Hello,

We supply welding equipment to machine builders, who fit it into their own cells. They keep asking us for a floor-mounted six-axis arc welding robot, complete with wire feeder, wire spool and torch. We expect to sell 400 a year.

It must carry 10 kg at the tool face, torch included, with the load's centre of mass up to 100 mm ahead of the face and 50 mm off its axis. Reach is 1,500 mm from the base axis to the wrist centre. The base should turn at least 150 degrees each way, and swing 90 degrees fully loaded in 1.5 s. It should return to a weld point within ±0.1 mm, and know its position after a power cut without a homing run.

Welding is at 350 A and 35% duty with 1.2 mm wire, from ISO 544 S300 spools. None of that current may find its way back through the arm. Spatter and grinding dust are everywhere, and cables that hang loose ahead of the elbow get torn off by fixtures.

The cells supply 220 V and 3 kW. Their base plates have eight M16 holes, at 168 by 128 mm and at 128 by 168 mm from the centre in each quarter. Tools fit a 75 h7 spigot and a 57 H7 recess, with four M5 threads and two 6 H7 pin holes on a 67 mm circle.

Workshop hoists limit the complete robot to 220 kg. Parked with the forearm level, it has to pass under a 1.6 m beam.

We can pay about 9,500 euros each, without control cabinet or welding power source. You cast in sand and machine in house. That price leaves nothing for casting dies, and we understand that your mills are too short for long pieces, which go on the router.

Please tell us what you would build.

Regards

## Design

**Getting the torch lead past three joints**

The torn cables decide the layout. The torch lead is 20 mm thick and has to cross the forearm roll (J4), the wrist bend (J5) and the flange turn (J6). Slung outside, it needs a free loop for each, right where the fixtures are. So I make J4 and J6 hollow and lead it through their middles. J4 gets a 48 mm bore, 44 in its end bushes, for the lead and an 11 mm bundle of four motor leads. J6 gets a 24 mm bore.

No motor can then sit on those two axes. Hollow-shaft motors would do it, but the price aim rules them out. J4 takes an ordinary 400 W motor beside the drum, with a 26 to 52 tooth belt. The J5 and J6 motors lie at the forearm's root, 329 and 385 mm behind the wrist centre, and drive forward by belts. J6 goes on through the hollow J5 reducer, mitre gears and a 22 to 62 tooth pair.

A forked forearm would hold the wrist on both sides, but costs a second bearing and shuts the lead in. I use one beam on the far side, 4 mm clear of the wrist. The J5 reducer's bearing then takes about 30 N m of tilt when J4 has rolled over, to be confirmed with its supplier.

The feeder sits behind the elbow, so the torch lead stays short. The spool does not go up there. A full one of about 15 kg would add 15 × 9.81 × 0.585 = 86 N m to the shoulder, and 300 mm on top of the elbow would break the 1.6 m height. It hangs on the turret, and a conduit takes the wire up.

**What each joint has to hold**

The links are 585 mm from J2 to J3, and √(725² + 225²) = 759 mm from J3 to the wrist centre, with J2 standing 160 mm ahead of J1. I estimate 18 kg for the lower arm, 30 for the elbow with feeder, 13 for the forearm and 5 for the wrist.

- **J5:** the load's lever is √(260² + 50²) = 265 mm, so 98 N × 0.265 plus 4 for the wrist is 30 N m. The reducer gives 34. The motor could give 0.48 × 128 = 61 before losses.
- **J6:** 98 N × 0.05 = 5 N m against a rated 21.
- **J4:** the same 30 N m plus some 6 from the offset beam, against 85.
- **J3:** stretched level, (30 × 0.04 + 13 × 0.47 + 5 × 0.84 + 10 × 1.02) × 9.81 is about 210 N m. The reducer gives 245. This is the tightest of the large joints.
- **J2:** (18 × 0.29 + 30 × 0.62 + 13 × 1.06 + 5 × 1.42 + 10 × 1.60) × 9.81 is about 600 N m against 784. The 2 kW motor gives 9.55 × 129 = 1,230 before losses. A spring balancer would allow a smaller motor, but it isn't needed, so I save its cost and upkeep.
- **J1:** it carries no weight in turning, only inertia, about 88 kg m² stretched. At 490 N m it reaches 160 degrees/s in 0.5 s, so 90 degrees take about 1.1 s.

J1 to J3 use cycloidal reducers, whose own bearings carry the links. J4 to J6 use hollow strain wave units. J1 must be hollow too, for the harness, so its 1.5 kW motor stands beside the axis and drives a 74 tooth wheel with a 22 tooth pinion, module 2. Their 0.1 mm of backlash becomes 0.1 / 74 / 32.54 × 2,070 = 0.09 mm at the nozzle with arm and torch stretched out. J2 and J3 keep their motors on the axis, because the harness passes them on the arm's far side.

**Iron below, aluminium above**

At 400 a year, sand casting suits the main links: cores give the hollow shapes, and patterns are cheap beside dies. It asks for draft, walls of 6 to 9 mm and machined seats. The base is grey iron and the turret ductile iron, as their weight loads no lifting joint. Iron is 2.7 times as heavy as aluminium, and J2 and J3 could not lift four iron links, so lower arm, elbow, forearm and wrist are A356, heat treated to T6 outside. Lower arm and forearm go on the router.

The lower arm is a closed box, 154 by about 70 mm at its waist, with 8 to 9 mm walls. At J2's peak of 1,960 N m the bending stress there is 1.96 × 10⁶ × 77 / 10⁷ = 15 MPa, against a fatigue strength of about 60 for A356-T6, so stiffness matters more than strength. Its reducer screws are too strong for bare aluminium, so laser-cut steel rings lie under their heads.

Spur gears and shafts are turned from 42CrMo4, and hobbed where they have teeth. Motor plates, hub covers and feeder case are laser-cut sheet. One small pulley fits both wrist motors and the J6 shaft, which saves a part number. Motors, reducers, mitre gears, bearings, seals, belts, torch and feed drive are bought.

**Lines, current and dirt**

The harness leaves the connector box and runs in a loop round the base before it rises through J1. This gives J1 1,015 mm to twist, or 163 degrees per metre at the end of travel. It enters the lower arm on the J2 axis and leaves it on the J3 axis, where it mostly twists too.

The wire is live back to the spool. The torch shank, the drive's foot, the conduit with its fittings and the spool hub are therefore all insulating. Castings and covers enclose the belts and four of the motors, but for a small vent in front of the J2 motor, and lip seals keep the grease in. The J3 and J4 motors stand in the open.

Encoders with battery backup keep the position. The cells come out with a cover of their own, held by two M4 screws, while a small board is meant to hold the supply up.

**Putting it together**

The J1 reducer goes into the turret, and the turret goes down over the cable tube in the base. Then come J2, the lower arm, and the elbow with J3 already in it. The J4 unit enters from the front. The forearm follows, with its root screws tightened through plugged holes. The wrist is built on the bench and held by ten M3 screws: 10 × 3.5 kN × 0.15 × 31 mm = 163 N m of grip against a 74 N m peak. Wrist motors sit on slotted plates for belt tension, under one cover.

**Against the email**

- **Payload:** the torque is met by calculation on every joint. The link masses are estimates, J5 has the least margin, and the tilt on its bearing is still to be confirmed.
- **Reach:** met, 1,502 mm against 1,500, with J2 at its 85 degree limit.
- **Base turn:** ±165 degrees with the short buffer, where the stop touches at about 166.5; that the longer one leaves 150 is to be checked.
- **Swing:** met by calculation, 1.1 s against 1.5.
- **±0.1 mm:** to be tested. The J1 gears use up to 0.09 of the 0.2 mm band.
- **Position after a power cut:** provided for; hold-up during a battery change is to be tested.
- **350 A, 1.2 mm wire:** torch rated for 350 A, cable heating at 35% duty to be tested. Insulation is to be tested.
- **S300 spool:** met, 5 mm clear of the guard posts.
- **Loose cables:** missed so far. The wrist motors' leads run inside the forearm, but the torch lead lies open beside the beam from the drum to the wrist, and its slack over J5's travel is to be tested. The wire conduit does loop freely behind the arm, and the harness bows out in the open beside J2 and J3. A removable guard on the beam must keep fixtures off the torch lead. Its shape has to be worked out together with that slack, and may cost some of J5's travel.
- **Spatter and dust:** to be tested, above all on the open J3 and J4 motors.
- **220 V, 3 kW:** the motors are 200 V types and add up to 5.2 kW, but don't all work fully at once. The draw over a welding cycle is to be worked out, then tested; if it exceeds 3 kW, the controller must limit speed and acceleration.
- **Base plate and tool face:** met, with eight 17.5 mm holes for M16 at 168 by 128 and 128 by 168 mm, and 75 h7, 57 H7, four M5 and two 6 H7 on 67 mm.
- **Mass:** 196 kg of pieces and about 5 of cables make 201 kg estimated with a part-used spool, about 201 − 1.5 + 15 = 215 with a full one, against 220; to be weighed together with the lifting frame. This is on the high side: it takes motors and reducers as about 79 kg of solid metal, where their catalogue weights come to 63, and the spool as 1.5 kg instead of 5, so the robot should come out some 12 kg lighter. Until it is weighed, I plan with the higher figure.
- **Height:** met, 1,410 mm against 1,600.
- **Price:** not costed. Bought parts, castings and machining hours must be added up against your 9,500 euros before release. Sand castings, ordinary motors with belts, no balancer and laser-cut plates serve it.

Some weak spots stay open. Near the corners of the combined J2 to J4 range, distant links can meet, and the controller must keep out. A full-speed hit on the J1 stop carries 88 × 2.8² / 2 = 345 J, far more than its 5 mm buffer absorbs, so block and pin are replaced afterwards. Should they shear, the arm swings on. A longer buffer, which may crush, must take all 345 J, the spin of motor and gears, and up to 2.5 × 490 × π / 180 = 21 J more per degree of stroke if the motor still pushes. It is to be worked out and tested, and may use up some of the 15 degrees J1 turns beyond your 150. The torch mount is rigid, without a collision sensor, so a crash can bend the torch or overload the wrist. Please tell us whether you want one, as it takes up payload and lengthens the load's lever on J5. Lifting needs four upright slings from a spreader frame, as slings to a single hook would lie against the arm. The arm must be folded, J2 at −55 and J3 at 60 degrees, as the robot tips forward with it stretched out. A fitter who has only the hook will use it, so each robot is delivered with its frame, slings included and this pose marked on it. With a full spool on board, your hoists leave 220 − 215 = 5 kg for it. A heavier frame would mean taking the spool off first, which you would have to agree to. Folded like this, the robot has its centre of mass some 120 mm above the mean height of its eye bolts, and would topple under a flat frame hung by its middle. So the ring for the hook is held 300 mm above the points where the slings hang. The frame's beams are still to be sized and load-tested.

The model that follows still lacks the lead guard and the longer buffer, and doesn't show the lifting frame, which is loose kit. No robot should leave our works until all three are in place.

design.py (build123d, millimetres) builds the pieces and their assembly, and ends with product, the parts list, where each made piece names the folder of its shop programs. Its other words: bodies: what moves as one, the first standing still; joins: how the copies of a body hold; joints: a tree, each at 0 in the pose drawn; couples: gears, screws, belts and cables; cables: drawn only; order: each copy with the way it comes from, and how far; show: about six seconds of the product at work; stands: false if it is held, hung or bolted down; mounted: what a wall, door or bench holds; carries: the load of its use; yearly: how many are made in a year; spec: the ratings, loads, sizes and flows of such a product; drives: what moves each axis; tools: tool points with their payload. Part 1 of 6:

FILE: design.py
"""Six-axis hollow-wrist arc welding robot: 10 kg payload, 1,500 mm reach, with wire feeder, spool and torch."""

import math
from functools import cache
from typing import NamedTuple

from build123d import *


# ---------------------------------------------------------------- axes
J2_X, J2_Z = -160, 455  # shoulder axis; the arm points to -x
ARM_L = 585  # J2 to J3
ELBOW_H = 225  # J3 up to J4
FOREARM_L = 725  # elbow to the wrist centre
WRIST_TILT = 3.5  # the torch hangs this far forward of straight down

SHOULDER = Pos(J2_X, 0, J2_Z)  # origin of the lower arm and its pieces
ELBOW = SHOULDER * Pos(0, 0, ARM_L)  # origin of the elbow housing and the feeder
FOREARM = ELBOW * Pos(-FOREARM_L, 0, ELBOW_H)  # origin of the forearm: the wrist centre
WRIST = FOREARM * Rot(0, WRIST_TILT, 0)  # origin of the wrist housing and the torch

UP, DOWN = Rot(0, 0, 0), Rot(180, 0, 0)  # the way a piece's z points
NEAR, FAR = Rot(90, 0, 0), Rot(-90, 0, 0)
FRONT, REAR = Rot(0, -90, 0), Rot(0, 90, 0)

FIT = 0.04  # a spigot is this much under its bore
PRESS = 0.0015  # a pressed tube is this share of its diameter over its bore
JOURNAL, RING_PRESS, PIN_PRESS = 0.01, 0.01, 0.02  # a shaft over its bearing's bore; a seat under the bearing; a hole under its pin
SLIP = 0.02  # a hole over its dowel, a seat over a bearing's standing ring, or a shaft under a bonded ring
DOWEL_FLOAT = 1  # a dowel's slot is this much longer at each end
PILOT, OUTPUT_PILOT = 2, 3  # depth of a centring recess: in a wheel; in a link, for its reducer's output
SLOT_W, SLOT_DEPTH = 8, 2.5  # zero slots
LEAD_IN = 0.5  # chamfer on seats and spigots
PITCH = {3: 0.5, 4: 0.7, 5: 0.8, 6: 1, 8: 1.25, 10: 1.5, 12: 1.75}
CLEARANCE = {3: 3.4, 4: 4.5, 5: 5.5, 6: 6.6, 8: 9, 10: 11, 12: 13.5}
HEAD = {3: (5.5, 2.5), 4: (7, 3), 5: (8.5, 4), 6: (10, 5), 8: (13, 6), 10: (16, 8), 12: (18, 10)}  # ISO 4762: across, key
POINT = 0.3  # a drill's point, in diameters
KEYWAYS = {2: (1.2, 1), 3: (1.8, 1.4), 5: (3, 2.3), 6: (3.5, 2.8)}  # DIN 6885, by the key's width: depth in the shaft, in the hub
CORD, RING_WIDTH, RING_DEPTH = 2, 1.3, 0.78  # O-rings; their steps, in cords


# ---------------------------------------------------------------- screws, seats and bought units as tables
class Bolts(NamedTuple):
    """Like screws: each place is where a head bears, with z away from the work."""

    places: list
    size: int
    length: float
    grip: float  # from the head to the start of the thread
    through: float = 0  # wall that is tapped right through; 0 for a blind hole

    @property
    def core(self):
        return round(self.size - PITCH[self.size], 1)

    @property
    def thread_depth(self):
        return self.through or math.ceil(self.length - self.grip + 1.6 * PITCH[self.size])

    @property
    def drill_depth(self):
        return self.thread_depth + math.ceil(2 * PITCH[self.size])

    def moved(self, shift):
        return self._replace(places=[shift * place for place in self.places])

    def only(self, *which):
        return self._replace(places=[self.places[k] for k in which])

    def clearances(self):
        hole = rod(CLEARANCE[self.size], -self.grip - 0.5, 0.5)
        return [place * hole for place in self.places]

    def counterbores(self, depth):
        hole = rod(HEAD[self.size][0] + 1.5, 0, depth)
        return [place * hole for place in self.places]

    def threads(self):
        top, r, core = -self.grip, self.size / 2, self.core / 2
        end, floor = top - self.thread_depth, top - self.drill_depth
        blind = [(0, floor - 2 * core * POINT), (core, floor), (core, end), (r, end), (r, top + 0.5), (0, top + 0.5)]
        hole = rod(self.size, end - 0.5, top + 0.5) if self.through else turned(blind)
        return [place * hole for place in self.places]

    def listed(self):
        ends = [[list((place * Pos(0, 0, -self.grip - z)).position) for z in (0, self.thread_depth)] for place in self.places]
        return [{"male": False, "d": self.size, "pitch": PITCH[self.size], "from": a, "to": b} for a, b in ends]


class Gland(NamedTuple):
    """An O-ring's step, which goes in along -z of its place; the face that is screwed down on it squeezes the ring by 22%."""

    at: Location
    bore: int
    cord: float = CORD

    @property
    def d(self):
        return self.bore + 2 * RING_WIDTH * self.cord

    @property
    def depth(self):
        return RING_DEPTH * self.cord

    def cutter(self):
        return self.at * rod(self.d, -self.depth, 0.5)


class Seat(NamedTuple):
    """A stepped bore that goes in along -z of its place; steps are (diameter, depth). The step `fit` has a lead-in, below an O-ring if there is a cord."""

    at: Location
    steps: list
    fit: int = 0
    cord: float = 0

    @property
    def gland(self):
        return Gland(self.at * Pos(0, 0, -self.steps[self.fit - 1][1] * bool(self.fit)), self.steps[self.fit][0], self.cord)

    def cutter(self, above=0.5):
        profile, top = [(0, above)], above
        for k, (d, depth) in enumerate(self.steps):
            r, floor = d / 2, -depth
            mouth = [(r, top)]
            if k == self.fit:
                z = min(top, 0) - RING_DEPTH * self.cord
                mouth = [(r + LEAD_IN, top)] * (top > z) + [(r + LEAD_IN, z), (r, z - LEAD_IN)]
            profile += mouth + [(r, floor)]
            top = floor
        return self.at * turned((profile + [(0, top)])[::-1])


class Dowel(NamedTuple):
    """A pin that clocks a joint. Its place lies in the joint's face; one half is pressed in below, the other slips into the piece above."""

    at: Location
    d: int
    length: int

    def moved(self, shift):
        return self._replace(at=shift * self.at)

    def pin(self):
        return self.at * Pos(0, 0, -self.length / 2) * make_dowel(self.d, self.length)

    def tight_hole(self):
        return self.at * reamed_hole(self.d - PIN_PRESS, self.length / 2)

    def slip_hole(self, through=0):
        return self.at * (rod(self.d + SLIP, -0.5, through + 0.5) if through else DOWN * reamed_hole(self.d + SLIP, self.length / 2 + 1))

    def slot_outline(self, grown=0):
        return wrapped([(way * DOWEL_FLOAT, 0, (self.d + SLIP) / 2 + grown) for way in (-1, 1)])

    def slot(self, through):
        """It runs along x of the place, away from the joint's axis: the spigot centres the joint, and the dowel only clocks it."""
        return self.at * along_z(self.slot_outline(), -0.5, through + 0.5)


class Key(NamedTuple):
    """A parallel key, DIN 6885 A, on the +x side of a shaft that lies along z."""

    shaft: int
    width: int
    length: float
    z: float  # of its middle

    @property
    def at(self):
        """On the floor of its seat."""
        return Pos(self.shaft / 2 - KEYWAYS[self.width][0], 0, self.z) * REAR

    @property
    def top(self):
        return self.at.position.X + self.width

    def body(self):
        return self.at * along_z(wrapped([(way * (self.length - self.width) / 2, 0, self.width / 2) for way in (-1, 1)]), 0, self.width)


class ZeroSlot(NamedTuple):
    """One of two slots that face each other across a joint's seam: with the axis at zero, a gauge key slides into both. It runs along x of its place."""

    at: Location
    r: tuple  # centres of its ends, from the axis
    depth: float = SLOT_DEPTH

    def cutter(self):
        return self.at * along_z(wrapped([(r, 0, SLOT_W / 2) for r in self.r]), -self.depth, 0.5)


class Connector(NamedTuple):
    """Heavy-duty rectangular connector, by its lengths."""

    hood: int
    flange: int
    holes: int
    cut: int
    gland: int


class Grommet(NamedTuple):
    hole: int
    bore: int
    wall: float


class Motor(NamedTuple):
    """AC servo motor; the flange lies on z = 0, the shaft points up and the plugs along x."""

    name: str
    frame: int
    length: int
    flange: int
    pilot: int
    pilot_h: float
    pcd: int
    screw: int
    shaft: int
    shaft_l: int
    key: int
    plug: int
    plug_l: int
    plugs_at: tuple  # power with brake, encoder
    grams: int
    angled: int = 0  # angled plugs reach so far along -y

    @property
    def shaft_key(self):
        return Key(self.shaft, self.key, self.shaft_l / 2 - 5 + self.key, 0.75 * self.shaft_l - 2.5)


class Cycloid(NamedTuple):
    """Two-stage cycloidal reducer; the carrier's face lies on z = 0 and the motor is above."""

    name: str
    ratio: float
    carrier: int
    body: int
    flange: int
    flange_z: tuple
    length: int
    case_bolts: tuple  # circle, count, size
    carrier_bolts: tuple
    bore: int
    grams: int


class Wave(NamedTuple):
    """Hollow strain wave unit; the flange seats on z = 0 and the output looks up."""

    name: str
    ratio: int
    flange: int
    flange_t: int
    body: int
    depth: float
    output: int
    output_z: int
    input: int
    shaft: int
    bore: int
    case_bolts: tuple  # circle, count, size
    output_bolts: tuple
    input_bolts: tuple
    grams: int

    @property
    def input_z(self):
        return -self.depth - 6


class Stop(NamedTuple):
    """The hard stop of J2 or J3. A steel dog sits in a notch of the housing's rim, under two of the reducer's case screws;
    it runs in a groove of the lower arm, which has a buffer at each end."""

    unit: Cycloid
    r: int  # middle of the groove
    rim: int  # the dog's foot reaches so far out
    angle: int  # where the dog stands, seen from the near side
    travel: tuple  # of the dog along the groove

    @property
    def at(self):
        """On the case's flange, from the joint's axis; the dog lies on x, and z points to the arm."""
        return Pos(0, CARRIER_Y - self.unit.flange_z[0], 0) * FAR * Rot(0, 0, -self.angle)

    @property
    def foot(self):
        return BARREL_Y[1] - self.at.position.Y

    @property
    def height(self):
        return DOG_Y - self.at.position.Y

    @property
    def ends(self):
        """Where the buffers stand."""
        beyond = STOP_OVERRUN + DOG_ANGLE + math.degrees(math.asin(STOP_BUFFER[0] / 2 / self.r))
        return self.angle + self.travel[0] - beyond, self.angle + self.travel[1] + beyond

    def screws(self, case):
        """The case screws that pass by the dog, and the two that pass through it."""
        count = len(case.places)
        first = round(-self.angle % 360 * count / 360) - 1
        through = [case.places[k] * Pos(0, 0, DOG_GRIP) for k in (first, first + 1)]
        return case.only(*[k for k in range(count) if k not in (first, first + 1)]), Bolts(through, case.size, case.length + DOG_GRIP, case.grip + DOG_GRIP)


class Pulley(NamedTuple):
    """HTD 5M pulley; its own rim lies on z = 0 and the teeth stand on that. A lip beyond the teeth is rolled over a second rim."""

    teeth: int
    face: float
    bore: float
    lip: int = 0  # diameter

    @property
    def pitch_r(self):
        return self.teeth * BELT_PITCH / (2 * math.pi)

    @property
    def outer_r(self):
        return round(self.pitch_r - BELT_LAND, 2)


def circle_of(at, pcd, count, start=0):
    return [at * Rot(0, 0, start + 360 * k / count) * Pos(pcd / 2, 0, 0) for k in range(count)]


def bolt_circle(at, pattern, length, grip, through=0):
    pcd, count, size = pattern
    return Bolts(circle_of(at, pcd, count, 180 / count), size, length, grip, through)


def motor_bolts(at, motor, length, through=0):
    places = circle_of(at * Pos(0, 0, -motor.flange) * DOWN, motor.pcd, 4, 45)
    return Bolts(places if motor.frame > 40 else places[::2], motor.screw, length, motor.flange, through)


def case_bolts(at, unit, length):
    low, high = unit.flange_z
    return bolt_circle(at * Pos(0, 0, low) * DOWN, unit.case_bolts, length, high - low)


def carrier_bolts(at, unit, length, grip):
    return bolt_circle(at * Pos(0, 0, -grip) * DOWN, unit.carrier_bolts, length, grip)


def belt_centres(small, large, teeth):
    """The distance between two pulleys that an endless belt of so many teeth gives."""
    r1, r2, centres = small.pitch_r, large.pitch_r, teeth * BELT_PITCH / 2
    for _ in range(20):
        a = math.asin((r2 - r1) / centres)
        centres = (teeth * BELT_PITCH - math.pi * (r1 + r2) - 2 * a * (r2 - r1)) / (2 * math.cos(a))
    return centres


def polar(r, degrees):
    return r * math.cos(math.radians(degrees)), r * math.sin(math.radians(degrees))


# Motors and reducers in catalogue frames and ratings; the J4 bore, the J5 output, the J6 hole counts and the dowel holes are made to order
M1 = Motor("AC servo motor 130 frame, 200 V, 1.5 kW, 7.16 N m, 3000 rpm, 24 V brake, 23-bit absolute encoder, shaft oil seal, angled plugs", 130, 158, 12, 110, 5, 145, 8, 22, 45, 6, 26, 30, (75, 122), 8200, angled=34)
M2 = M1._replace(name="AC servo motor 130 frame, 200 V, 2 kW, 9.55 N m, 3000 rpm, 24 V brake, 23-bit absolute encoder, shaft oil seal", length=200, plug_l=24, plugs_at=(85, 130), grams=9800, angled=0)
M3 = Motor("AC servo motor 110 frame, 200 V, 1 kW, 3.18 N m, 4000 rpm, 24 V brake, 23-bit absolute encoder, shaft oil seal", 110, 194, 12, 95, 5, 130, 8, 19, 45, 6, 28, 30, (55, 150), 5600)
M4 = Motor("AC servo motor 60 frame, 200 V, 400 W, 1.27 N m, 5000 rpm, 24 V brake, 23-bit absolute encoder", 60, 165, 7, 50, 3, 70, 5, 14, 30, 5, 14, 10, (88, 108), 1800)
M5 = Motor("AC servo motor 40 frame, 200 V, 150 W, 0.48 N m, 6000 rpm, 24 V brake, 23-bit absolute encoder, keyed shaft, flying leads", 40, 132, 5, 30, 2.5, 46, 4, 8, 25, 3, 10, 7, (80, 108), 800)
RV1 = Cycloid("cycloidal reducer, hollow, size 50C, 32.54 to 1, 490 N m, bore 66", 32.54, 150, 182, 222, (19, 41), 68, (204, 8, 10), (122, 8, 10), 98, 14600)
RV2 = Cycloid("cycloidal reducer, size 80N, 129 to 1, 784 N m, with input gear", 129, 130, 156, 189, (16, 34), 66, (174, 12, 8), (100, 12, 8), 40, 9300)
RV3 = Cycloid("cycloidal reducer, size 25N, 108 to 1, 245 N m, with input gear", 108, 94, 110, 133, (14, 30), 62, (122, 12, 5), (70, 8, 8), 36, 3800)
SW4 = Wave("strain wave reducer, large-bore hollow unit 40, 50 to 1, 137 N m, bore 56", 50, 170, 14, 146, 38, 138, 28, 100, 66, 56, (158, 12, 5), (126, 16, 6), (86, 6, 4), 5400)
SW5 = Wave("strain wave reducer, hollow unit 20 with wide output, 80 to 1, 34 N m, bore 21", 80, 95, 8, 74, 25.5, 70, 19, 34, 26, 21, (84, 12, 3), (62, 16, 3), (27.5, 6, 3), 1330)
SW6 = Wave("strain wave reducer, hollow unit 25 with eight-hole flanges, 30 to 1, 27 N m, bore 29", 30, 115, 9, 90, 26, 76, 21, 42, 35, 29, (102, 8, 4), (47, 8, 4), (35.5, 6, 3), 2000)
BEARINGS = {"6814": (70, 90, 10), "6801": (12, 21, 5), "6901": (12, 24, 6), "6000": (10, 26, 8)}  # bore, outside, width
J1_SEAL, J6_SEAL, MITRE_SEAL = (60, 80, 8), (28, 40, 7), (15, 28, 5)
WALL_GROMMET = Grommet(42, 32, 7.5)  # in cast walls
CLIP_BAND, CLIP_RIM, CLIP_REACH, CLIP_TAB = 15, 2.8, 9, 2  # P-clips: width; band with its lining; from the bundle to the screw; both legs

# HTD 5M belts and pulleys
BELT_PITCH, BELT_LAND, BELT_BACK = 5, 0.57, 1.1
BACKLASH = 0.025  # of the spur gears, in modules, on each wheel
GROOVE_D, GROOVE_DEPTH, TIP_R, RIM_T, RIM_H = 3.2, 2.16, 0.48, 1.5, 2.5  # the 5M groove with its rounded tips; the rim
TOOTH_R, TOOTH_H, TOOTH_ROOT = 1.49, 2.06, 0.43  # the 5M belt's tooth
J4_SMALL, J4_LARGE = Pulley(26, 15.8, M4.shaft), Pulley(52, 15.8, SW4.bore)
WRIST_SMALL, J5_LARGE = Pulley(20, 10.5, M5.shaft, 24), Pulley(32, 10.5, 20, 42)
SECOND_RIM_T, SECOND_RIM_PLAY = 0.91, 0.2  # the long wrist belts run between two rims on every pulley
LIP_WALL, LIP_HEAD = 1, (0.8, 0.5)  # as rolled over: its lap on the rim, its thickness
J4_BELT, J5_BELT, J6_BELT = (93, 15), (162, 9), (178, 9)  # teeth, width

# ---------------------------------------------------------------- base
FOOT, FOOT_T, FOOT_R = 390, 21, 42
FOOT_RELIEF = (120, 4)  # between the corner pads: width, height
FOOT_HOLE, FOOT_HOLE_AT = 17.5, (168, 128)  # for M16 floor bolts
FOOT_HOLES = [(sx * a, sy * b) for a, b in (FOOT_HOLE_AT, FOOT_HOLE_AT[::-1]) for sx in (-1, 1) for sy in (-1, 1)]
DRUM_R, DRUM_TOP, IRON_WALL = 166, 229, 7
DRAFT = 1
BOX_X, BOX_Y, BOX_TOP, BOX_BLEND = 283, 108, 220, 8  # connector box
BOX_WINDOW = (176, 150, 120)  # width, height, middle
BOX_LUG = (186, -88, 22, 38)  # x, y, side, height
J1_Z, DECK_T, DECK_EDGE = 144, 28, 16  # the carrier's face; the deck below it, which tapers to the wall
J1_TUBE = (60, 58, 52, J1_Z - DECK_T, 268)  # outside, seat, bore, from, to
END_BUSH = (2, 10, 3)  # lines each mouth of the J1 and J4 tubes: wall, shank, lip
J1_UNIT = Pos(0, 0, J1_Z)
J1_ZERO = Rot(0, 0, 90)  # all zero slots lie on the far side
BASE_ZERO = ZeroSlot(Pos(0, 0, DRUM_TOP) * J1_ZERO, (DRUM_R - 14, DRUM_R + 6))
BASE_GLAND = Gland(J1_UNIT, 80)
BASE_SEAT = Seat(Pos(0, 0, J1_Z + 3), [(RV1.carrier, 3), (BASE_GLAND.d, 3 + BASE_GLAND.depth), (J1_TUBE[1], DECK_T + 4)])
J1_CARRIER_SCREWS = carrier_bolts(J1_UNIT, RV1, 45, DECK_T)
J1_OUTLET = Bolts([Pos(36, 0, J1_Z - DECK_T) * DOWN], 8, 10, 0)  # old grease leaves under the reducer, inside the carrier's O-ring
DRAIN, DRAINS = 6.6, [polar(125, a) for a in (45, 90, 135, 225, 270, 315)]  # leaked grease runs off the deck
BASE_BUNDLE, GUIDE_BUNDLE, BASE_BOSS_Z = 36, 45, 97  # three bosses hang from the deck, for the harness' clip, its loose guide and the earth screw
LOOP_R, LOOP_ANGLES = 125, (30, 210)  # from the clip the harness runs in a loop round the base, so that J1 twists a metre of it
BASE_CLIP, LOOP_GUIDE = [Rot(0, 0, a) * Pos(LOOP_R, 0, BASE_BOSS_Z) * Rot(0, 0, 180) * DOWN for a in LOOP_ANGLES]
BASE_CLIP_SCREWS = Bolts([at * Pos(bundle / 2 + CLIP_REACH, 0, CLIP_TAB) for at, bundle in ((BASE_CLIP, BASE_BUNDLE), (LOOP_GUIDE, GUIDE_BUNDLE))], 6, 10, CLIP_TAB)
EARTH_AT, EARTH_RING = Pos(110, -60, BASE_BOSS_Z) * DOWN, 1
EARTH_SCREW = Bolts([EARTH_AT * Pos(0, 0, EARTH_RING)], 6, 10, EARTH_RING)
STOP_X, STOP_SLEEVE, POST_BUFFER = 188, (28, 36), 38  # J1 stop post: place; diameter, height; over its buffer
STOP_POST_AT, STOP_POST_GRIP = Pos(STOP_X, 0, BOX_TOP + 2), 23
STOP_POST_SCREW = Bolts([STOP_POST_AT * Pos(0, 0, STOP_POST_GRIP)], 12, 40, STOP_POST_GRIP)

PANEL, PANEL_T = (204, 182), 4.76  # connector plate
PANEL_AT = Pos(BOX_X + 2, 0, BOX_WINDOW[2]) * Rot(0, 90, 90)  # its x runs along y, its y up
PANEL_HOLES = [(x, y) for x in (-95, 0, 95) for y in (-82, 82)]
PANEL_SCREWS = Bolts([PANEL_AT * Pos(x, y, PANEL_T) for x, y in PANEL_HOLES], 5, 12, PANEL_T)
SIZE_24B, SIZE_10B = Connector(120, 140, 130, 112, 34), Connector(73, 93, 83, 70, 26)
CONNECTOR_W, CONNECTOR_CUT, CONNECTOR_HOLES = 43, 34, 32  # across: housing, cut-out, screws
CONNECTORS = [(SIZE_24B, (0, -50)), (SIZE_10B, (45, 0))]  # power, signals
CONNECTOR_AT = [PANEL_AT * Pos(*place, PANEL_T) * Rot(0, 0, 90) for _, place in CONNECTORS]
CONNECTOR_SCREWS = Bolts([at * Pos(sx * CONNECTOR_HOLES / 2, sy * size.holes / 2, 4) for at, (size, _) in zip(CONNECTOR_AT, CONNECTORS) for sx in (-1, 1) for sy in (-1, 1)], 4, 8, 4, PANEL_T)
WELD_INLET, WELD_INLET_HOLES = PANEL_AT * Pos(-48, 0, PANEL_T) * Rot(0, 0, -90), [(-14, 26), (18, 12)]  # current and gas: along the inlet, hole
WELD_INLET_SCREWS = Bolts([WELD_INLET * Pos(0, y, 4) for y in (-38, 38)], 4, 8, 4, PANEL_T)
BOARD, BOARD_T, BOARD_AT, BOARD_POST = (76, 40), 1.6, (42, 50), 12
BOARD_PLUG, BOARD_CORNER, BOARD_HOLE = 27, 2, 3.2  # both plugs, from its middle; radius; diameter
BOARD_HOLES = [(x, y) for x in (-34, 34) for y in (-16, 16)]
BOARD_PLACE = PANEL_AT * Pos(*BOARD_AT, PANEL_T - BOARD_POST) * DOWN
BOARD_SCREWS = Bolts([BOARD_PLACE * Pos(x, y, BOARD_T) for x, y in BOARD_HOLES], 3, 6, BOARD_T)
BATTERY_AT, BATTERY_WINDOW, BATTERY_COVER, BATTERY_COVER_T = (-46, 48), (64, 52), (84, 58), 1.9  # the pack comes out with a cover of its own
BATTERY, CELL_D = (56, 50, 3), 26  # the pack's tray; ER26500
BATTERY_PLACE = PANEL_AT * Pos(*BATTERY_AT, PANEL_T)
BATTERY_SCREWS = Bolts([BATTERY_PLACE * Pos(0, y, BATTERY_COVER_T) for y in (-17, 17)], 3, 8, BATTERY_COVER_T)
BATTERY_COVER_SCREWS = Bolts([BATTERY_PLACE * Pos(x, 0, BATTERY_COVER_T) for x in (-37, 37)], 4, 8, BATTERY_COVER_T, PANEL_T)
BATTERY_PLUG = BATTERY_PLACE * DOWN * Pos(0, 0, BATTERY[2] + CELL_D + 3)

# ---------------------------------------------------------------- turret
RIM_Z, TURRET_TOP = DRUM_TOP + 2, 276
NECK_R = 116  # reaches down into the base
BARREL_R, BARREL_Y = (96, 108), (-135, 98)  # near end, far end
BODY_Y, BODY_REAR, BODY_TOP = (-122, 95), -20, 495
LOBE_AT, LOBE_R = (36, -84), (42, 36)  # of the shoulder cap, from the J2 axis; at its root and its face
CAP_Y, CAP_R, CAP_WALL = -210, 77, 4
CHEEK_AT, CHEEK_R, CHEEK_SLOPE = (-60, -172), 114, 45  # a hollow bevel between the cap's round and its lobe: centre, radius on the face, degrees
VENT = (-105, 448, 40, 24)  # window in the barrel's front: y, z, length, height
J1_MODULE, J1_PINION, J1_WHEEL, J1_FACE = 2, 22, 74, 18
J1_MOTOR_ANGLE, J1_MOTOR_Z = -15, TURRET_TOP + 2
J1_MOTOR_XY = polar(J1_MODULE * (J1_PINION + J1_WHEEL) / 2, J1_MOTOR_ANGLE)
J1_MOTOR = Pos(*J1_MOTOR_XY, J1_MOTOR_Z) * Rot(0, 0, 90) * DOWN
J1_GEAR_Z = J1_MOTOR_Z - M1.shaft_l - 1
J1_SLEEVE = (96, 66, (81, 6, 5))  # the reducer's hollow input: outside, bore, threads
J1_SEAT_Z, J1_ROOF_Z = J1_Z + RV1.flange_z[1], 258
J1_SEAT = Seat(Pos(0, 0, J1_SEAT_Z) * DOWN, [(RV1.body, 30), (160, J1_ROOF_Z - J1_SEAT_Z), (J1_SEAL[1], J1_ROOF_Z - J1_SEAT_Z + 8.5), (J1_SEAL[0] + 2, J1_MOTOR_Z - J1_SEAT_Z + 3)], cord=CORD)
J1_MOTOR_SEAT = Seat(Pos(*J1_MOTOR_XY, J1_MOTOR_Z), [(M1.pilot, 6), (54, 58)], cord=CORD)
J1_PORTS = Bolts([Pos(x, y, J1_MOTOR_Z) for x, y in ((46, 65), (2, -75))], 8, 10, 0, 14)  # grease goes in at one, and the other lets the air out
J1_CASE_SCREWS = case_bolts(J1_UNIT, RV1, 35)
J1_MOTOR_SCREWS = motor_bolts(J1_MOTOR, M1, 22)
J1_WHEEL_AT = Pos(0, 0, J1_GEAR_Z) * Rot(0, 0, J1_MOTOR_ANGLE)
J1_PINION_AT = Pos(*J1_MOTOR_XY, J1_GEAR_Z) * Rot(0, 0, J1_MOTOR_ANGLE + 180 / J1_PINION)
J1_WHEEL_SCREWS = bolt_circle(Pos(0, 0, 14), J1_SLEEVE[2], 20, 12)
J1_END_SCREW = Bolts([Pos(*J1_MOTOR_XY, J1_GEAR_Z - 3) * DOWN], 6, 16, 4)
SHAFT_COLLAR, END_WASHER = 14, (30, 3)
J1_PINION_L = M1.shaft_l + 1 - SHAFT_COLLAR
STOP_BLOCK, STOP_BLOCK_AT = (22, 50, 19), Pos(-DRUM_R - 2, 0, 245) * FRONT  # height, width, thickness
STOP_BLOCK_SCREWS = Bolts([STOP_BLOCK_AT * Pos(0, y, 10) for y in (-15, 15)], 8, 25, 10)
SHEAR_PIN = (10, 24)
STOP_BLOCK_DOWEL = Dowel(STOP_BLOCK_AT, *SHEAR_PIN)  # takes the blow
TURRET_ZERO = BASE_ZERO._replace(at=Pos(0, 0, RIM_Z) * J1_ZERO * DOWN)
TURRET_CLIP = Pos(-J1_TUBE[2] / 2, 0, 296) * REAR * Rot(0, 0, -90)  # holds the whole harness over the J1 tube
TURRET_CLIP_SCREW = Bolts([TURRET_CLIP * Pos(BASE_BUNDLE / 2 + CLIP_REACH, 0, CLIP_TAB)], 6, 10, CLIP_TAB)

ARM_Y, CARRIER_Y = (100, 175), 103  # faces of the lower arm; where both carriers bear on it
J2_UNIT = SHOULDER * Pos(0, CARRIER_Y, 0) * NEAR
J2_MOTOR_Y = 17
J2_MOTOR = SHOULDER * Pos(0, J2_MOTOR_Y, 0) * FAR * Rot(0, 0, 67)
J2_FLANGE_DEPTH = BARREL_Y[1] - CARRIER_Y + RV2.flange_z[1]
J2_SEAT = Seat(SHOULDER * Pos(0, BARREL_Y[1], 0) * FAR, [(RV2.flange + 2, J2_FLANGE_DEPTH), (RV2.body, BARREL_Y[1] - CARRIER_Y + RV2.length + 1), (M2.pilot, BARREL_Y[1] - J2_MOTOR_Y + 1)], 1, CORD)
MOTOR_WALL = 12  # between the J2 or J3 motor and the grease
J2_MOTOR_GLAND = Gland(J2_MOTOR * DOWN, M2.pilot)
J2_VENT = Bolts([J2_MOTOR * Pos(-M2.frame / 2 - 9, 0) * DOWN], 8, 10, 0, MOTOR_WALL)
J2_CASE_SCREWS = case_bolts(J2_UNIT, RV2, 30)
J2_MOTOR_SCREWS = motor_bolts(J2_MOTOR, M2, 22)
INPUT_GEAR_END, KEY_WAY = 20, 24  # solid length beyond the motor's shaft; bore through the carrier to its screw
J2_END_SCREW = Bolts([J2_MOTOR * Pos(0, 0, M2.shaft_l + INPUT_GEAR_END)], 6, 30, INPUT_GEAR_END)
J2_RANGE, J3_RANGE = (-58, 85), (-85, 85)
STOP_OVERRUN, STOP_GROOVE, STOP_BUFFER = 2, (26, 18), (25, 10.5, 16)  # degrees past the range; width, depth; outside, bore, length
DOG_W, DOG_ANGLE, DOG_Y, DOG_GRIP, DOG_PLAY = 24, 22, 116, 20, 0.04  # width; degrees to each side; its top; under the screws' heads; degrees in its notch
NOTCH_BEYOND = 8  # the notch runs out so far past the dog's foot
J2_STOP = Stop(RV2, 90, BARREL_R[1] - 1, 240, (-J2_RANGE[1], -J2_RANGE[0]))
J2_ZERO_ANGLE, J3_ZERO_ANGLE = 30, 300
BARREL_ZERO = ZeroSlot(J2_SEAT.at * Rot(0, 0, -J2_ZERO_ANGLE), (RV2.flange / 2 - 2, BARREL_R[1] + 6))
CAP_SCREW_AT = [polar(87, a) for a in (23, 113, 203)] + [(LOBE_AT[0] + 13, LOBE_AT[1] - 31)]
CAP_SCREWS = Bolts([SHOULDER * Pos(x, BARREL_Y[0] - 8, z) * NEAR for x, z in CAP_SCREW_AT], 5, 16, 8)
HARNESS_HOLE = (-68, 324, WALL_GROMMET.hole)  # in the far wall: x, z, diameter

HOOD_X, HOOD_Y, HOOD_TOP, HOOD_WALL = 166, (-112, 88), 447, 4
HOOD_KNEE = 70  # where the slope from the shoulder levels out
HOOD_SCREW_AT = [(22, HOOD_Y[0] - 9), (10, HOOD_Y[1] + 9), (90, HOOD_Y[1] + 9)]
HOOD_SCREWS = Bolts([Pos(x, y, J1_MOTOR_Z + 8) for x, y in HOOD_SCREW_AT], 5, 16, 8)
EYE_Z, EYES = 364, [(-10, -146), (68, -125)]
# The robot is lifted by four upright slings from a spreader frame. In the transport pose, J2 at -55 and J3 at 60 degrees, each sling runs free and the centre of mass lies midway between them.
FAR_EYES, EAR_R, EAR_T = [(90, 205), (-22, 205)], (16, 22), 15  # on ears that reach out past the lower arm: radius at the eye and at the root; thickness
EAR_ROOT = 140  # from the J1 axis
EYE_THREADS = Bolts([Pos(x, y, EYE_Z) for x, y in EYES], 8, 13, 0)  # DIN 580 M8
EAR_THREADS = EYE_THREADS._replace(places=[Pos(x, y, J1_MOTOR_Z) for x, y in FAR_EYES], through=EAR_T)
EYE_ANGLES = [math.degrees(math.atan2(y, x)) for x, y in FAR_EYES]
SPOOL_LUG = (42, 104, -135, -115)  # x from, to; y from, to

SPOOL_X, SPOOL_Z, SPOOL_R, SPOOL_W, SPOOL_BORE = 186, 457, 135, 100, 50.5  # a 270 spool; hub and guard also take ISO 544 S300, 300 x 103
HUB_THREAD, SPOOL_NUT_L = (50, 96, 115), 16  # diameter, from, to
BRACKET_T, BRACKET_W, BRACKET_ANGLE, BRACKET_L, BRACKET_LIP = 7.94, 44, 50, 218, 125
BRACKET_AT = Pos(SPOOL_X, SPOOL_LUG[2], SPOOL_Z) * NEAR * Rot(0, 0, BRACKET_ANGLE)  # x along the strip, z toward the spool
BRACKET_FOOT = (42, 104, 283, 335)  # x from, to; z from, to
BRACKET_SCREWS = Bolts([Pos(x, SPOOL_LUG[2] - BRACKET_T, z) * NEAR for x in (52, 94) for z in (293, 311)], 6, 16, BRACKET_T)
SPOOL_AT = BRACKET_AT * Pos(0, 0, BRACKET_T + 4)
CONDUIT_AT, CONDUIT_HOLE = 88, 12.5  # along the bracket's lip
CONDUIT_THREAD, CONDUIT_THREAD_L = 12, 20
GUARD_R, GUARD_T, GUARD_W, GUARD_ARC = 165, 2, 94, (-12, 272)  # degrees from the strip
GUARD_NOTCH, GUARD_TONGUE = 22, 22  # the wire's way out: up to this angle only a tongue of this width is left
POST_D, POST_L, POST_CROSS, POST_HOLE = 10, 26, 19, 5.8
POST_ANGLES = (0, 130, 250)
GUARD_POSTS = [Rot(0, 0, a) * Pos(GUARD_R - POST_D / 2, 0, BRACKET_T) for a in POST_ANGLES]
POST_SCREW = Bolts([Pos(0, 0, -BRACKET_T) * DOWN], 5, 16, BRACKET_T)
GUARD_SCREW = Bolts([Pos(POST_D / 2 + GUARD_T, 0, POST_CROSS) * REAR], 4, 10, GUARD_T, POST_D)
GUARD_Z = BRACKET_T + 7
SPINDLE_SCREW = Bolts([DOWN], 10, 25, BRACKET_T)
LIP_BEND = 18

# ---------------------------------------------------------------- lower arm
HUB_R, ARM_WALL, ARM_EDGE = (112, 88), 8, 12
ARM_FRONT, ARM_REAR = (-42, 335), (112, 320)  # crowns of the two bowed edges
ARM_PARTING = 138
HUB_WEB_Y, HUB_ROOM = 120, (164, 120)
HUB_COVER_T, HUB_COVER_LAP = 1.9, 14
HUB_GROMMET = Grommet(50, 42, HUB_COVER_T)
PLUGS, PLUG_HOLE, PLUG_HEAD = [(39, 416), (31, 196)], 56, 62
STOP_FLOOR, STOP_WALL = 10, 6  # a ridge in each hub backs its stop groove
SCREW_RING = (18, 4.76)  # a steel ring spreads the carrier screws' load: width, thickness
HUBS = [Pos(0, 0, 0), Pos(0, 0, ARM_L)]
ARM_SEATS = [Seat(hub * Pos(0, ARM_Y[0], 0) * NEAR, [(unit.carrier, CARRIER_Y - ARM_Y[0])]) for hub, unit in zip(HUBS, (RV2, RV3))]
ARM_GLANDS = [Gland(hub * Pos(0, CARRIER_Y, 0) * NEAR, 40) for hub in HUBS]
ARM_SCREWS = [carrier_bolts(hub * Pos(0, CARRIER_Y, 0) * NEAR, unit, 35, HUB_WEB_Y - CARRIER_Y + SCREW_RING[1]) for hub, unit in zip(HUBS, (RV2, RV3))]
ARM_DOWELS = [Dowel(hub * Pos(unit.carrier_bolts[0] / 2, CARRIER_Y, 0) * FAR, *SHEAR_PIN) for hub, unit in zip(HUBS, (RV2, RV3))]
ARM_ZEROS = [ZeroSlot(hub * Pos(0, ARM_Y[0], 0) * NEAR * Rot(0, 0, a), (r - 16, r + 2)) for hub, r, a in zip(HUBS, HUB_R, (J2_ZERO_ANGLE, J3_ZERO_ANGLE))]
HUB_COVER_SCREWS = [bolt_circle(hub * Pos(0, ARM_Y[1] + HUB_COVER_T, 0) * FAR, (d + HUB_COVER_LAP, 4, 4), 10, HUB_COVER_T) for hub, d in zip(HUBS, HUB_ROOM)]
GREASE_PORTS = Bolts([hub * Pos(0, HUB_WEB_Y, 0) * FAR for hub in HUBS], 8, 10, 0, HUB_WEB_Y - CARRIER_Y)
PLUG_SEATS = [Seat(Pos(x, ARM_Y[0], z) * NEAR, [(PLUG_HEAD + 1, 5), (PLUG_HOLE, 14)], 1) for x, z in PLUGS]
ARM_BUNDLE, ARM_PAD_Y = 26, 155  # a clip holds the harness behind each plug
ARM_CLIPS = [Pos(x - 7, ARM_PAD_Y, z) * NEAR for x, z in PLUGS]
ARM_CLIP_SCREWS = Bolts([at * Pos(ARM_BUNDLE / 2 + CLIP_REACH, 0, CLIP_TAB) for at in ARM_CLIPS], 6, 10, CLIP_TAB)

# ---------------------------------------------------------------- elbow
J3_R, J3_MOTOR_Y, ALU_WALL = 84, 15, 7
J3_UNIT = Pos(0, CARRIER_Y, 0) * NEAR
J3_MOTOR = Pos(0, J3_MOTOR_Y, 0) * FAR * Rot(0, 0, 180)
J3_SEAT = Seat(Pos(0, BARREL_Y[1], 0) * FAR, [(RV3.flange + 2, BARREL_Y[1] - CARRIER_Y + RV3.flange_z[1]), (RV3.body, BARREL_Y[1] - CARRIER_Y + RV3.length + 1), (M3.pilot, BARREL_Y[1] - J3_MOTOR_Y + 1)], 1, 1.5)
J3_MOTOR_GLAND = Gland(J3_MOTOR * DOWN, M3.pilot)
J3_VENT = Bolts([J3_MOTOR * Pos(-M3.frame / 2 - 9, 0) * DOWN], 8, 10, 0, MOTOR_WALL)
J3_CASE_SCREWS = case_bolts(J3_UNIT, RV3, 25)
J3_MOTOR_SCREWS = motor_bolts(J3_MOTOR, M3, 25)
J3_END_SCREW = Bolts([J3_MOTOR * Pos(0, 0, M3.shaft_l + INPUT_GEAR_END)], 6, 30, INPUT_GEAR_END)
J3_STOP = Stop(RV3, 67, J3_R - 1, 90, J3_RANGE)
STOPS = [J2_STOP, J3_STOP]
SHELF_Z, SHELF_X, SHELF_Y = (74, 88), 135, (-95, 60)
PEDESTAL_X, PEDESTAL_Y, PEDESTAL_TOP = (-203, -35), (-92, 94), 150
PEDESTAL_FAR_X = -166  # its front runs back toward the arm
PEDESTAL_WINDOW = (-188, -82, 90, 136)  # x from, to; z from, to
SIGHT_HOLE, ELBOW_INLET = (-96, 113, 20), (-132, 116, WALL_GROMMET.hole)  # in the far wall: x, z, diameter
GUSSET_Y = (20, 94)
J4_R, J4_X = 92, (-228, -52)
TOP_PADS, TOP_PAD = (-134, -68), (30, 84, 10)  # x; length, width, height
TOP_PAD_THREADS = Bolts([Pos(x, y, ELBOW_H + J4_R + TOP_PAD[2]) for x in TOP_PADS for y in (-30, 30)], 6, 8, 0)
J4_SEAT_X = -202
J4_UNIT = Pos(J4_SEAT_X, 0, ELBOW_H) * FRONT
J4_SEAT = Seat(Pos(J4_X[0], 0, ELBOW_H) * FRONT, [(SW4.flange + 2, J4_SEAT_X - J4_X[0]), (SW4.body, J4_SEAT_X - J4_X[0] + 26)], 1)
J4_CASE_SCREWS = bolt_circle(J4_UNIT * Pos(0, 0, SW4.flange_t), SW4.case_bolts, 22, SW4.flange_t)
ELBOW_ZEROS = [ZeroSlot(J3_SEAT.at * Rot(0, 0, -J3_ZERO_ANGLE), (RV3.flange / 2 - 2, J3_R + 6)), ZeroSlot(J4_SEAT.at * Rot(0, 0, 90), (J4_R - 8, J4_R + 6))]
J4_REAR = Pos(J4_X[1], 0, ELBOW_H) * REAR
J4_BEARING_SEAT = Seat(J4_REAR, [(BEARINGS["6814"][1] - RING_PRESS, 17)])
J4_SLEEVE_AT = J4_UNIT * Pos(0, 0, SW4.input_z) * DOWN
J4_PILOT = 3
J4_SLEEVE_L, J4_SLEEVE_D, J4_SLEEVE_FLANGE = J4_X[1] - J4_SEAT_X + SW4.input_z + J4_PILOT, 75, 8
J4_SLEEVE_SCREWS = bolt_circle(Pos(0, 0, J4_SLEEVE_FLANGE), SW4.input_bolts, 12, J4_SLEEVE_FLANGE)
J4_PULLEY_HUB = 11
J4_PULLEY_L = J4_PULLEY_HUB + RIM_T + J4_LARGE.face
J4_PULLEY_SCREWS = bolt_circle(Pos(0, 0, J4_PULLEY_L), (63, 6, 3), 35, J4_PULLEY_L - J4_PILOT)
J4_MOTOR_DROP = 10
J4_MOTOR_Y = -math.sqrt(belt_centres(J4_SMALL, J4_LARGE, J4_BELT[0]) ** 2 - J4_MOTOR_DROP**2)
J4_MOTOR = Pos(J4_X[1], J4_MOTOR_Y, ELBOW_H - J4_MOTOR_DROP) * REAR
WING_Y, WING_Z, WING_T, WING_R = (-174, 62), (155, 281), 14, 16  # carries the J4 motor and the belt cover
J4_PLATE, J4_PLATE_T, J4_PLATE_SLOTS, SLOT_PLAY = (102, 62), 6.35, [(x, y) for x in (-42, 42) for y in (-18, 18)], 4
J4_PLATE_SCREWS = Bolts([J4_MOTOR * Pos(x, y, J4_PLATE_T) for x, y in J4_PLATE_SLOTS], 5, 14, J4_PLATE_T, WING_T)
J4_MOTOR_SCREWS = motor_bolts(UP, M4, 12, J4_PLATE_T)
BELT_COVER_H, COVER_WALL = 48, 4
BELT_COVER_AT = [(y, z) for y, edge in ((-76, 8), (WING_Y[1] - 10, 10)) for z in (WING_Z[0] + edge, WING_Z[1] - edge)]
BELT_COVER_CORNERS = [(WING_Y[0] + 8, z) for z in (WING_Z[0] + 8, WING_Z[1] - 8)]  # these heads show in notches
BELT_COVER_SCREWS = Bolts([Pos(J4_X[1] + 34, y, z) * REAR for y, z in BELT_COVER_AT + BELT_COVER_CORNERS], 4, 40, 34)
TUBE_BUSH = Grommet(58, 54, COVER_WALL)  # rings the free end of the J4 tube, 1 clear all round
BELT_COVER_BORE = Seat(J4_REAR * Pos(0, 0, BELT_COVER_H), [(TUBE_BUSH.hole, COVER_WALL + 1)], -1)
JUNCTION_AT, JUNCTION = Pos(ELBOW_INLET[0], 2, SHELF_Z[1] + 2), (44, 20, 34)  # clamps the ten motor, encoder and feeder leads before they part
JUNCTION_BORE = 19  # under the 20 of the leads, so that its rubber insert grips them when the halves meet
JUNCTION_SCREWS = Bolts([JUNCTION_AT * Pos(x, 0, SHELF_Z[0] - SHELF_Z[1] - 2) * DOWN for x in (-16, 16)], 4, 45, SHELF_Z[1] + 2 - SHELF_Z[0] + JUNCTION[2] / 2)

# ---------------------------------------------------------------- wire feeder
FEEDER_X, FEEDER_Y, FEEDER_TOP, FEEDER_BEVEL, FEEDER_T, FEEDER_BEND = (55, 336), 90, 358, 26, 1.52, 2
RAIL, RAIL_X, RAIL_Y = (128, 20, 34), 41, 42  # two black bars on the shelf
RAIL_Z = SHELF_Z[1] + 2
SOLE_X, SOLE_Y, SOLE_T = (55, 296), 84, 6.35
FEEDER_Z = RAIL_Z + RAIL[2] + SOLE_T
FEEDER_HOLES = [(x, y) for x in (68, 96) for y in (-RAIL_Y, RAIL_Y)]
FEEDER_SCREWS = Bolts([Pos(x, y, FEEDER_Z + FEEDER_T) for x, y in FEEDER_HOLES], 6, 55, FEEDER_Z + FEEDER_T - RAIL_Z, RAIL_Z - SHELF_Z[0])
FEEDER_PORT = (112, 0, 70, 44)  # cable way through sole and floor: x, y, length, width
WIRE_Z, DRIVE_X = 203, 215
OUTLET_Z, OUTLET_GROMMET = WIRE_Z + 10, Grommet(36, 28, FEEDER_T)
DRIVE_AT = Pos(DRIVE_X, 0, FEEDER_Z + FEEDER_T)
DRIVE_HOLES = [(x, y) for x in (-45, 45) for y in (-26, 36)]
DRIVE_SCREWS = Bolts([DRIVE_AT * Pos(x, y, -FEEDER_T - SOLE_T) * DOWN for x, y in DRIVE_HOLES], 5, 16, FEEDER_T + SOLE_T, 9)
VALVE_AT = Pos(135, -58, FEEDER_Z + FEEDER_T)
VALVE_SCREWS = Bolts([VALVE_AT * Pos(x, 0, 3) for x in (-17, 17)], 4, 10, 3 + FEEDER_T, SOLE_T)
HINGE_Y, HINGE_X, HINGE_L, HINGE_LEAF, HINGE_KNUCKLE = -14, (104, 266), 70, 22, 12
HINGE_HOLES = (25, 14)
HINGE_AT = [Pos(x, HINGE_Y, FEEDER_TOP) for x in HINGE_X]
HINGE_SCREWS = [Bolts([at * Pos(x * HINGE_HOLES[0], side * HINGE_HOLES[1], 4) for at in HINGE_AT for x in (-1, 1)], 3, 8, 4) for side in (1, -1)]
CLINCH_HOLE = 4.2  # for M3 self-clinching nuts and standoffs
LATCH_X, LATCH_Z, LATCH_CUT = 192, 172, (22, 38)
PULL_DEPTH, PULL_LIP = 20, 11  # a finger hooks behind the lip
CATCH, CATCH_BLOCK, CATCH_EAR, CATCH_SLOTS, CATCH_PROUD = (60, 18, 17), 35, 3, 48, 0.8  # its poles pull on the steel door
CATCH_AT = Pos(LATCH_X, FEEDER_T - FEEDER_Y, FEEDER_Z + FEEDER_T)
CATCH_SCREWS = Bolts([CATCH_AT * Pos(s * CATCH_SLOTS / 2, (CATCH[1] + CATCH_PROUD) / 2, CATCH_EAR) for s in (-1, 1)], 3, 10, CATCH_EAR + FEEDER_T, SOLE_T)

# ---------------------------------------------------------------- forearm
ROOT_X = (430, FOREARM_L + J4_SEAT_X - SW4.output_z)  # the drum that the J4 unit turns
ROOT_BORE, ROOT_BLEND, FOREARM_WALL = WALL_GROMMET.hole, 12, 6
BEAM_Y, COVER_Y = (67, 128), 158  # 4 from the wrist, as both faces stay as cast
BEAM_OUTLINE = [(0, 0, 62), (297, -4, -36), (362, -32, 22), (412, -36, 18), (412, 136, 18), (250, 94, 60)]  # circles that the edge runs round
MOTOR_BOX = (300, -45, 22, 154, 42)  # front, near side, bottom, top, flare
STRUT = (340, 45, -54)  # front, near side, bottom
# A steel flange shuts the drum. It is screwed in on the bench, takes the heads of the root screws, and carries the J4 tube
ROOT_FLANGE_D, ROOT_FLANGE, ROOT_HUB, ROOT_LIP = 172, 10, (62, 12), 2  # diameter; thickness; the tube's hub; the lip that the tube stops on
ROOT_FLANGE_PLAY = 0.2  # in its routed recess
ROOT_LEDGE = (142, 18)  # in the drum, under the flange: bore, depth
ROOT_AT = Pos(ROOT_X[1], 0, 0) * REAR
J4_TUBE = (52, 51, 48, ROOT_X[1] - ROOT_FLANGE - ROOT_HUB[1] + ROOT_LIP, FOREARM_L - 2)  # 2 clear of the reducer's input, sleeve and pulley
ROOT_SEAT = Seat(ROOT_AT, [(ROOT_FLANGE_D, ROOT_FLANGE)])
ROOT_RING = 146  # round the recess that centres the flange on the J4 output
ROOT_CIRCLE = (158, 12, 5)
ROOT_FLANGE_SCREWS = bolt_circle(ROOT_AT, ROOT_CIRCLE, 20, ROOT_FLANGE)
ROOT_FLANGE_DOWEL = Dowel(ROOT_AT * Pos(ROOT_CIRCLE[0] / 2, 0, -ROOT_FLANGE) * DOWN, 5, 12)
ROOT_HOLES = circle_of(Pos(ROOT_X[1] - ROOT_FLANGE, 0, 0) * FRONT, *SW4.output_bolts[:2])
ROOT_DOWEL = Dowel(Pos(ROOT_X[1], 0, 0) * FRONT * Rot(0, 0, 4.5 * 360 / len(ROOT_HOLES)) * Pos(SW4.output_bolts[0] / 2, 0), 6, 16)  # midway between two threads
# A straight key reaches each root screw through a plugged hole: by the screw's place on the circle, the x of the plug's seat
KEY_SEATS = {**dict.fromkeys((7, 9, 11, 13), ROOT_X[0]), **dict.fromkeys((15, 0, 2), MOTOR_BOX[0] + 1), 5: STRUT[0] + 4}
ROOT_SCREWS = Bolts([ROOT_HOLES[k] for k in KEY_SEATS], SW4.output_bolts[2], 20, ROOT_FLANGE)
KEY_HOLE, KEY_SPOT, KEY_WALL = 12, 15, FOREARM_WALL + 1
KEY_HOLES = [ROOT_HOLES[k] * Pos(0, 0, ROOT_X[1] - ROOT_FLANGE - x) for k, x in KEY_SEATS.items()]
SUNK_KEY_HOLES = KEY_HOLES[4:]  # these stand in bosses, with a cast flat for the plug
J5_SEAT_Y = 93
J5_UNIT = Pos(0, J5_SEAT_Y, 0) * NEAR
J5_BOSS_Y = 108
J5_SEAT = Seat(Pos(0, BEAM_Y[0], 0) * NEAR, [(SW5.flange + 2, J5_SEAT_Y - BEAM_Y[0]), (SW5.body, J5_BOSS_Y - BEAM_Y[0] + 1)], 1)
FOREARM_ZEROS = [ZeroSlot(ROOT_AT * Rot(0, 0, 90), ELBOW_ZEROS[1].r), ZeroSlot(J5_SEAT.at * Rot(0, 0, 90), (SW5.flange / 2 - 2, BEAM_OUTLINE[0][2] + 8))]
J5_CASE_SCREWS = bolt_circle(J5_UNIT * Pos(0, 0, SW5.flange_t), SW5.case_bolts, 16, SW5.flange_t)
J5_PULLEY_AT = J5_UNIT * Pos(0, 0, SW5.input_z) * DOWN
J5_PULLEY_SCREWS = bolt_circle(Pos(0, 0, 8), SW5.input_bolts, 12, 8)
J5_BELT_Y = J5_SEAT_Y - SW5.input_z + RIM_T + J5_LARGE.face / 2
J6_BELT_Y = J5_BELT_Y + 14
WRIST_MOTOR_Z, WEB_Y = 87, (92, 99)
WRIST_BELTS = [(J5_LARGE, J5_BELT, J5_BELT_Y), (WRIST_SMALL, J6_BELT, J6_BELT_Y)]
WRIST_MOTOR_X = [math.sqrt(belt_centres(WRIST_SMALL, large, belt[0]) ** 2 - WRIST_MOTOR_Z**2) for large, belt, _ in WRIST_BELTS]
WRIST_MOTORS = [Pos(x, y + WRIST_SMALL.face / 2 + RIM_T - M5.shaft_l, WRIST_MOTOR_Z) * FAR * Rot(0, 0, 90) for x, (_, _, y) in zip(WRIST_MOTOR_X, WRIST_BELTS)]
WRIST_PLATE_T, WRIST_PLATE_SLOTS = 4.76, [(-32, -13), (-32, 13), (40, 0)]
WRIST_PLATE_SCREWS = Bolts([at * Pos(x, y, WRIST_PLATE_T) for at in WRIST_MOTORS for x, y in WRIST_PLATE_SLOTS], 4, 12, WRIST_PLATE_T)
WRIST_MOTOR_SCREWS = motor_bolts(UP, M5, 10, WRIST_PLATE_T)
COVER_SCREW_AT = [(-54, 0), (16, -52), (-18, 51), (130, -14), (108, 97), (240, 23), (238, 144), (358, -45), (419, -43), (419, 143)]
FOREARM_COVER_SCREWS = Bolts([Pos(x, BEAM_Y[1] + 10, z) * FAR for x, z in COVER_SCREW_AT], 4, 16, 10)
FOREARM_COVER_H = COVER_Y - BEAM_Y[1]
# In the strut, under the cover: a clip takes the twist of J4 off the four wrist leads, and a bracket holds their sockets
WRIST_BUNDLE, STRUT_PAD_Y = 11, 61
WRIST_CLIP = Pos(413, STRUT_PAD_Y, -19) * FAR * Rot(0, 0, -90)
WRIST_CLIP_SCREW = Bolts([WRIST_CLIP * Pos(WRIST_BUNDLE / 2 + CLIP_REACH, 0, CLIP_TAB)], 6, 10, CLIP_TAB)
SOCKET_X, SOCKET_Y, SOCKET_Z = (357, 369, 381, 393), 75, 10  # J5 encoder, J5 power, J6 power, J6 encoder
SOCKET_BRACKET_X, SOCKET_BRACKET_T, SOCKET_PLAY = (350, 400), 1.52, 0.2
SOCKET_BRACKET_LINE = [(STRUT_PAD_Y + 26, SOCKET_Z), (STRUT_PAD_Y, SOCKET_Z), (STRUT_PAD_Y, SOCKET_Z - 22)]
SOCKET_BRACKET_SCREWS = Bolts([Pos(x, STRUT_PAD_Y + SOCKET_BRACKET_T, SOCKET_Z - 16) * FAR for x in (363, 387)], 4, 10, SOCKET_BRACKET_T)
COUPLING_W, COUPLING_POLES, COUPLING_Z = 7, (6, 8), (-12, 5, 14)  # poles for power and encoder; the socket's ends and the plug's, from the bracket
COUPLINGS = [(Pos(x, SOCKET_Y, SOCKET_Z), COUPLING_POLES[k]) for x, k in zip(SOCKET_X, (1, 0, 0, 1))]

# ---------------------------------------------------------------- wrist and torch
WRIST_PLATE_R, WRIST_PLATE_Y = 52, (52, 63)
WRIST_FACE_Y, WRIST_BOSS = J5_SEAT_Y - SW5.output_z, 78
WRIST_PILOT = Seat(Pos(0, WRIST_FACE_Y + OUTPUT_PILOT, 0) * FAR, [(SW5.output, OUTPUT_PILOT)])  # centres the wrist on the J5 output
WRIST_DOWEL = Dowel(Pos(0, WRIST_FACE_Y, 0) * NEAR * Rot(0, 0, 4.5 * 360 / SW5.output_bolts[1]) * Pos(SW5.output_bolts[0] / 2, 0), 3, 10)  # midway between two threads
RING_R, RING_Z = 63, (-125, -66)
J6_MODULE, J6_PINION, J6_WHEEL, J6_FACE = 1, 22, 62, 8
LAY_Y = J6_MODULE * (J6_PINION + J6_WHEEL) / 2
RIB_R, RIB_TOP, SEAL_BOSS = 17.5, 52, (24, -59)
MITRE_TEETH, MITRE_BACK, MITRE_HUB, MITRE_SCREW_Z = 20, 19, 15, 15.5  # module 1
MITRE_NOSE, STUB_D = 9, 8  # where the shafts begin; their ends
MITRE_KEY = Key(STUB_D, 2, 8, (MITRE_NOSE + MITRE_BACK) / 2)
J6_SEAT_Z = -115
J6_UNIT = Pos(0, 0, J6_SEAT_Z) * DOWN
J6_SEAT = Seat(Pos(0, 0, RING_Z[0]) * DOWN, [(SW6.flange + 1, J6_SEAT_Z - RING_Z[0]), (SW6.body, 32), (68, 53), (J6_SEAL[0] + 2, 67)], 1)
J6_SEAL_SEAT = Seat(Pos(0, 0, SEAL_BOSS[1]), [(J6_SEAL[1], J6_SEAL[2] + 0.5)])
LAY_BEARINGS = (MITRE_BACK, 62)  # from the mitres' apex
LAY_SEAT = Seat(Pos(0, LAY_Y, RING_Z[0]) * DOWN, [(d, top - RING_Z[0]) for d, top in ((27.5, -72), (BEARINGS["6000"][1] + SLIP, -MITRE_BACK), (23, 14))], 1)  # the J6 unit's flange shuts it
LAY_SLEEVE = (BEARINGS["6000"][1] - 0.1, 22)  # between the outer rings; a set screw locks it, so that the upper bearing is held both ways and the lower one floats
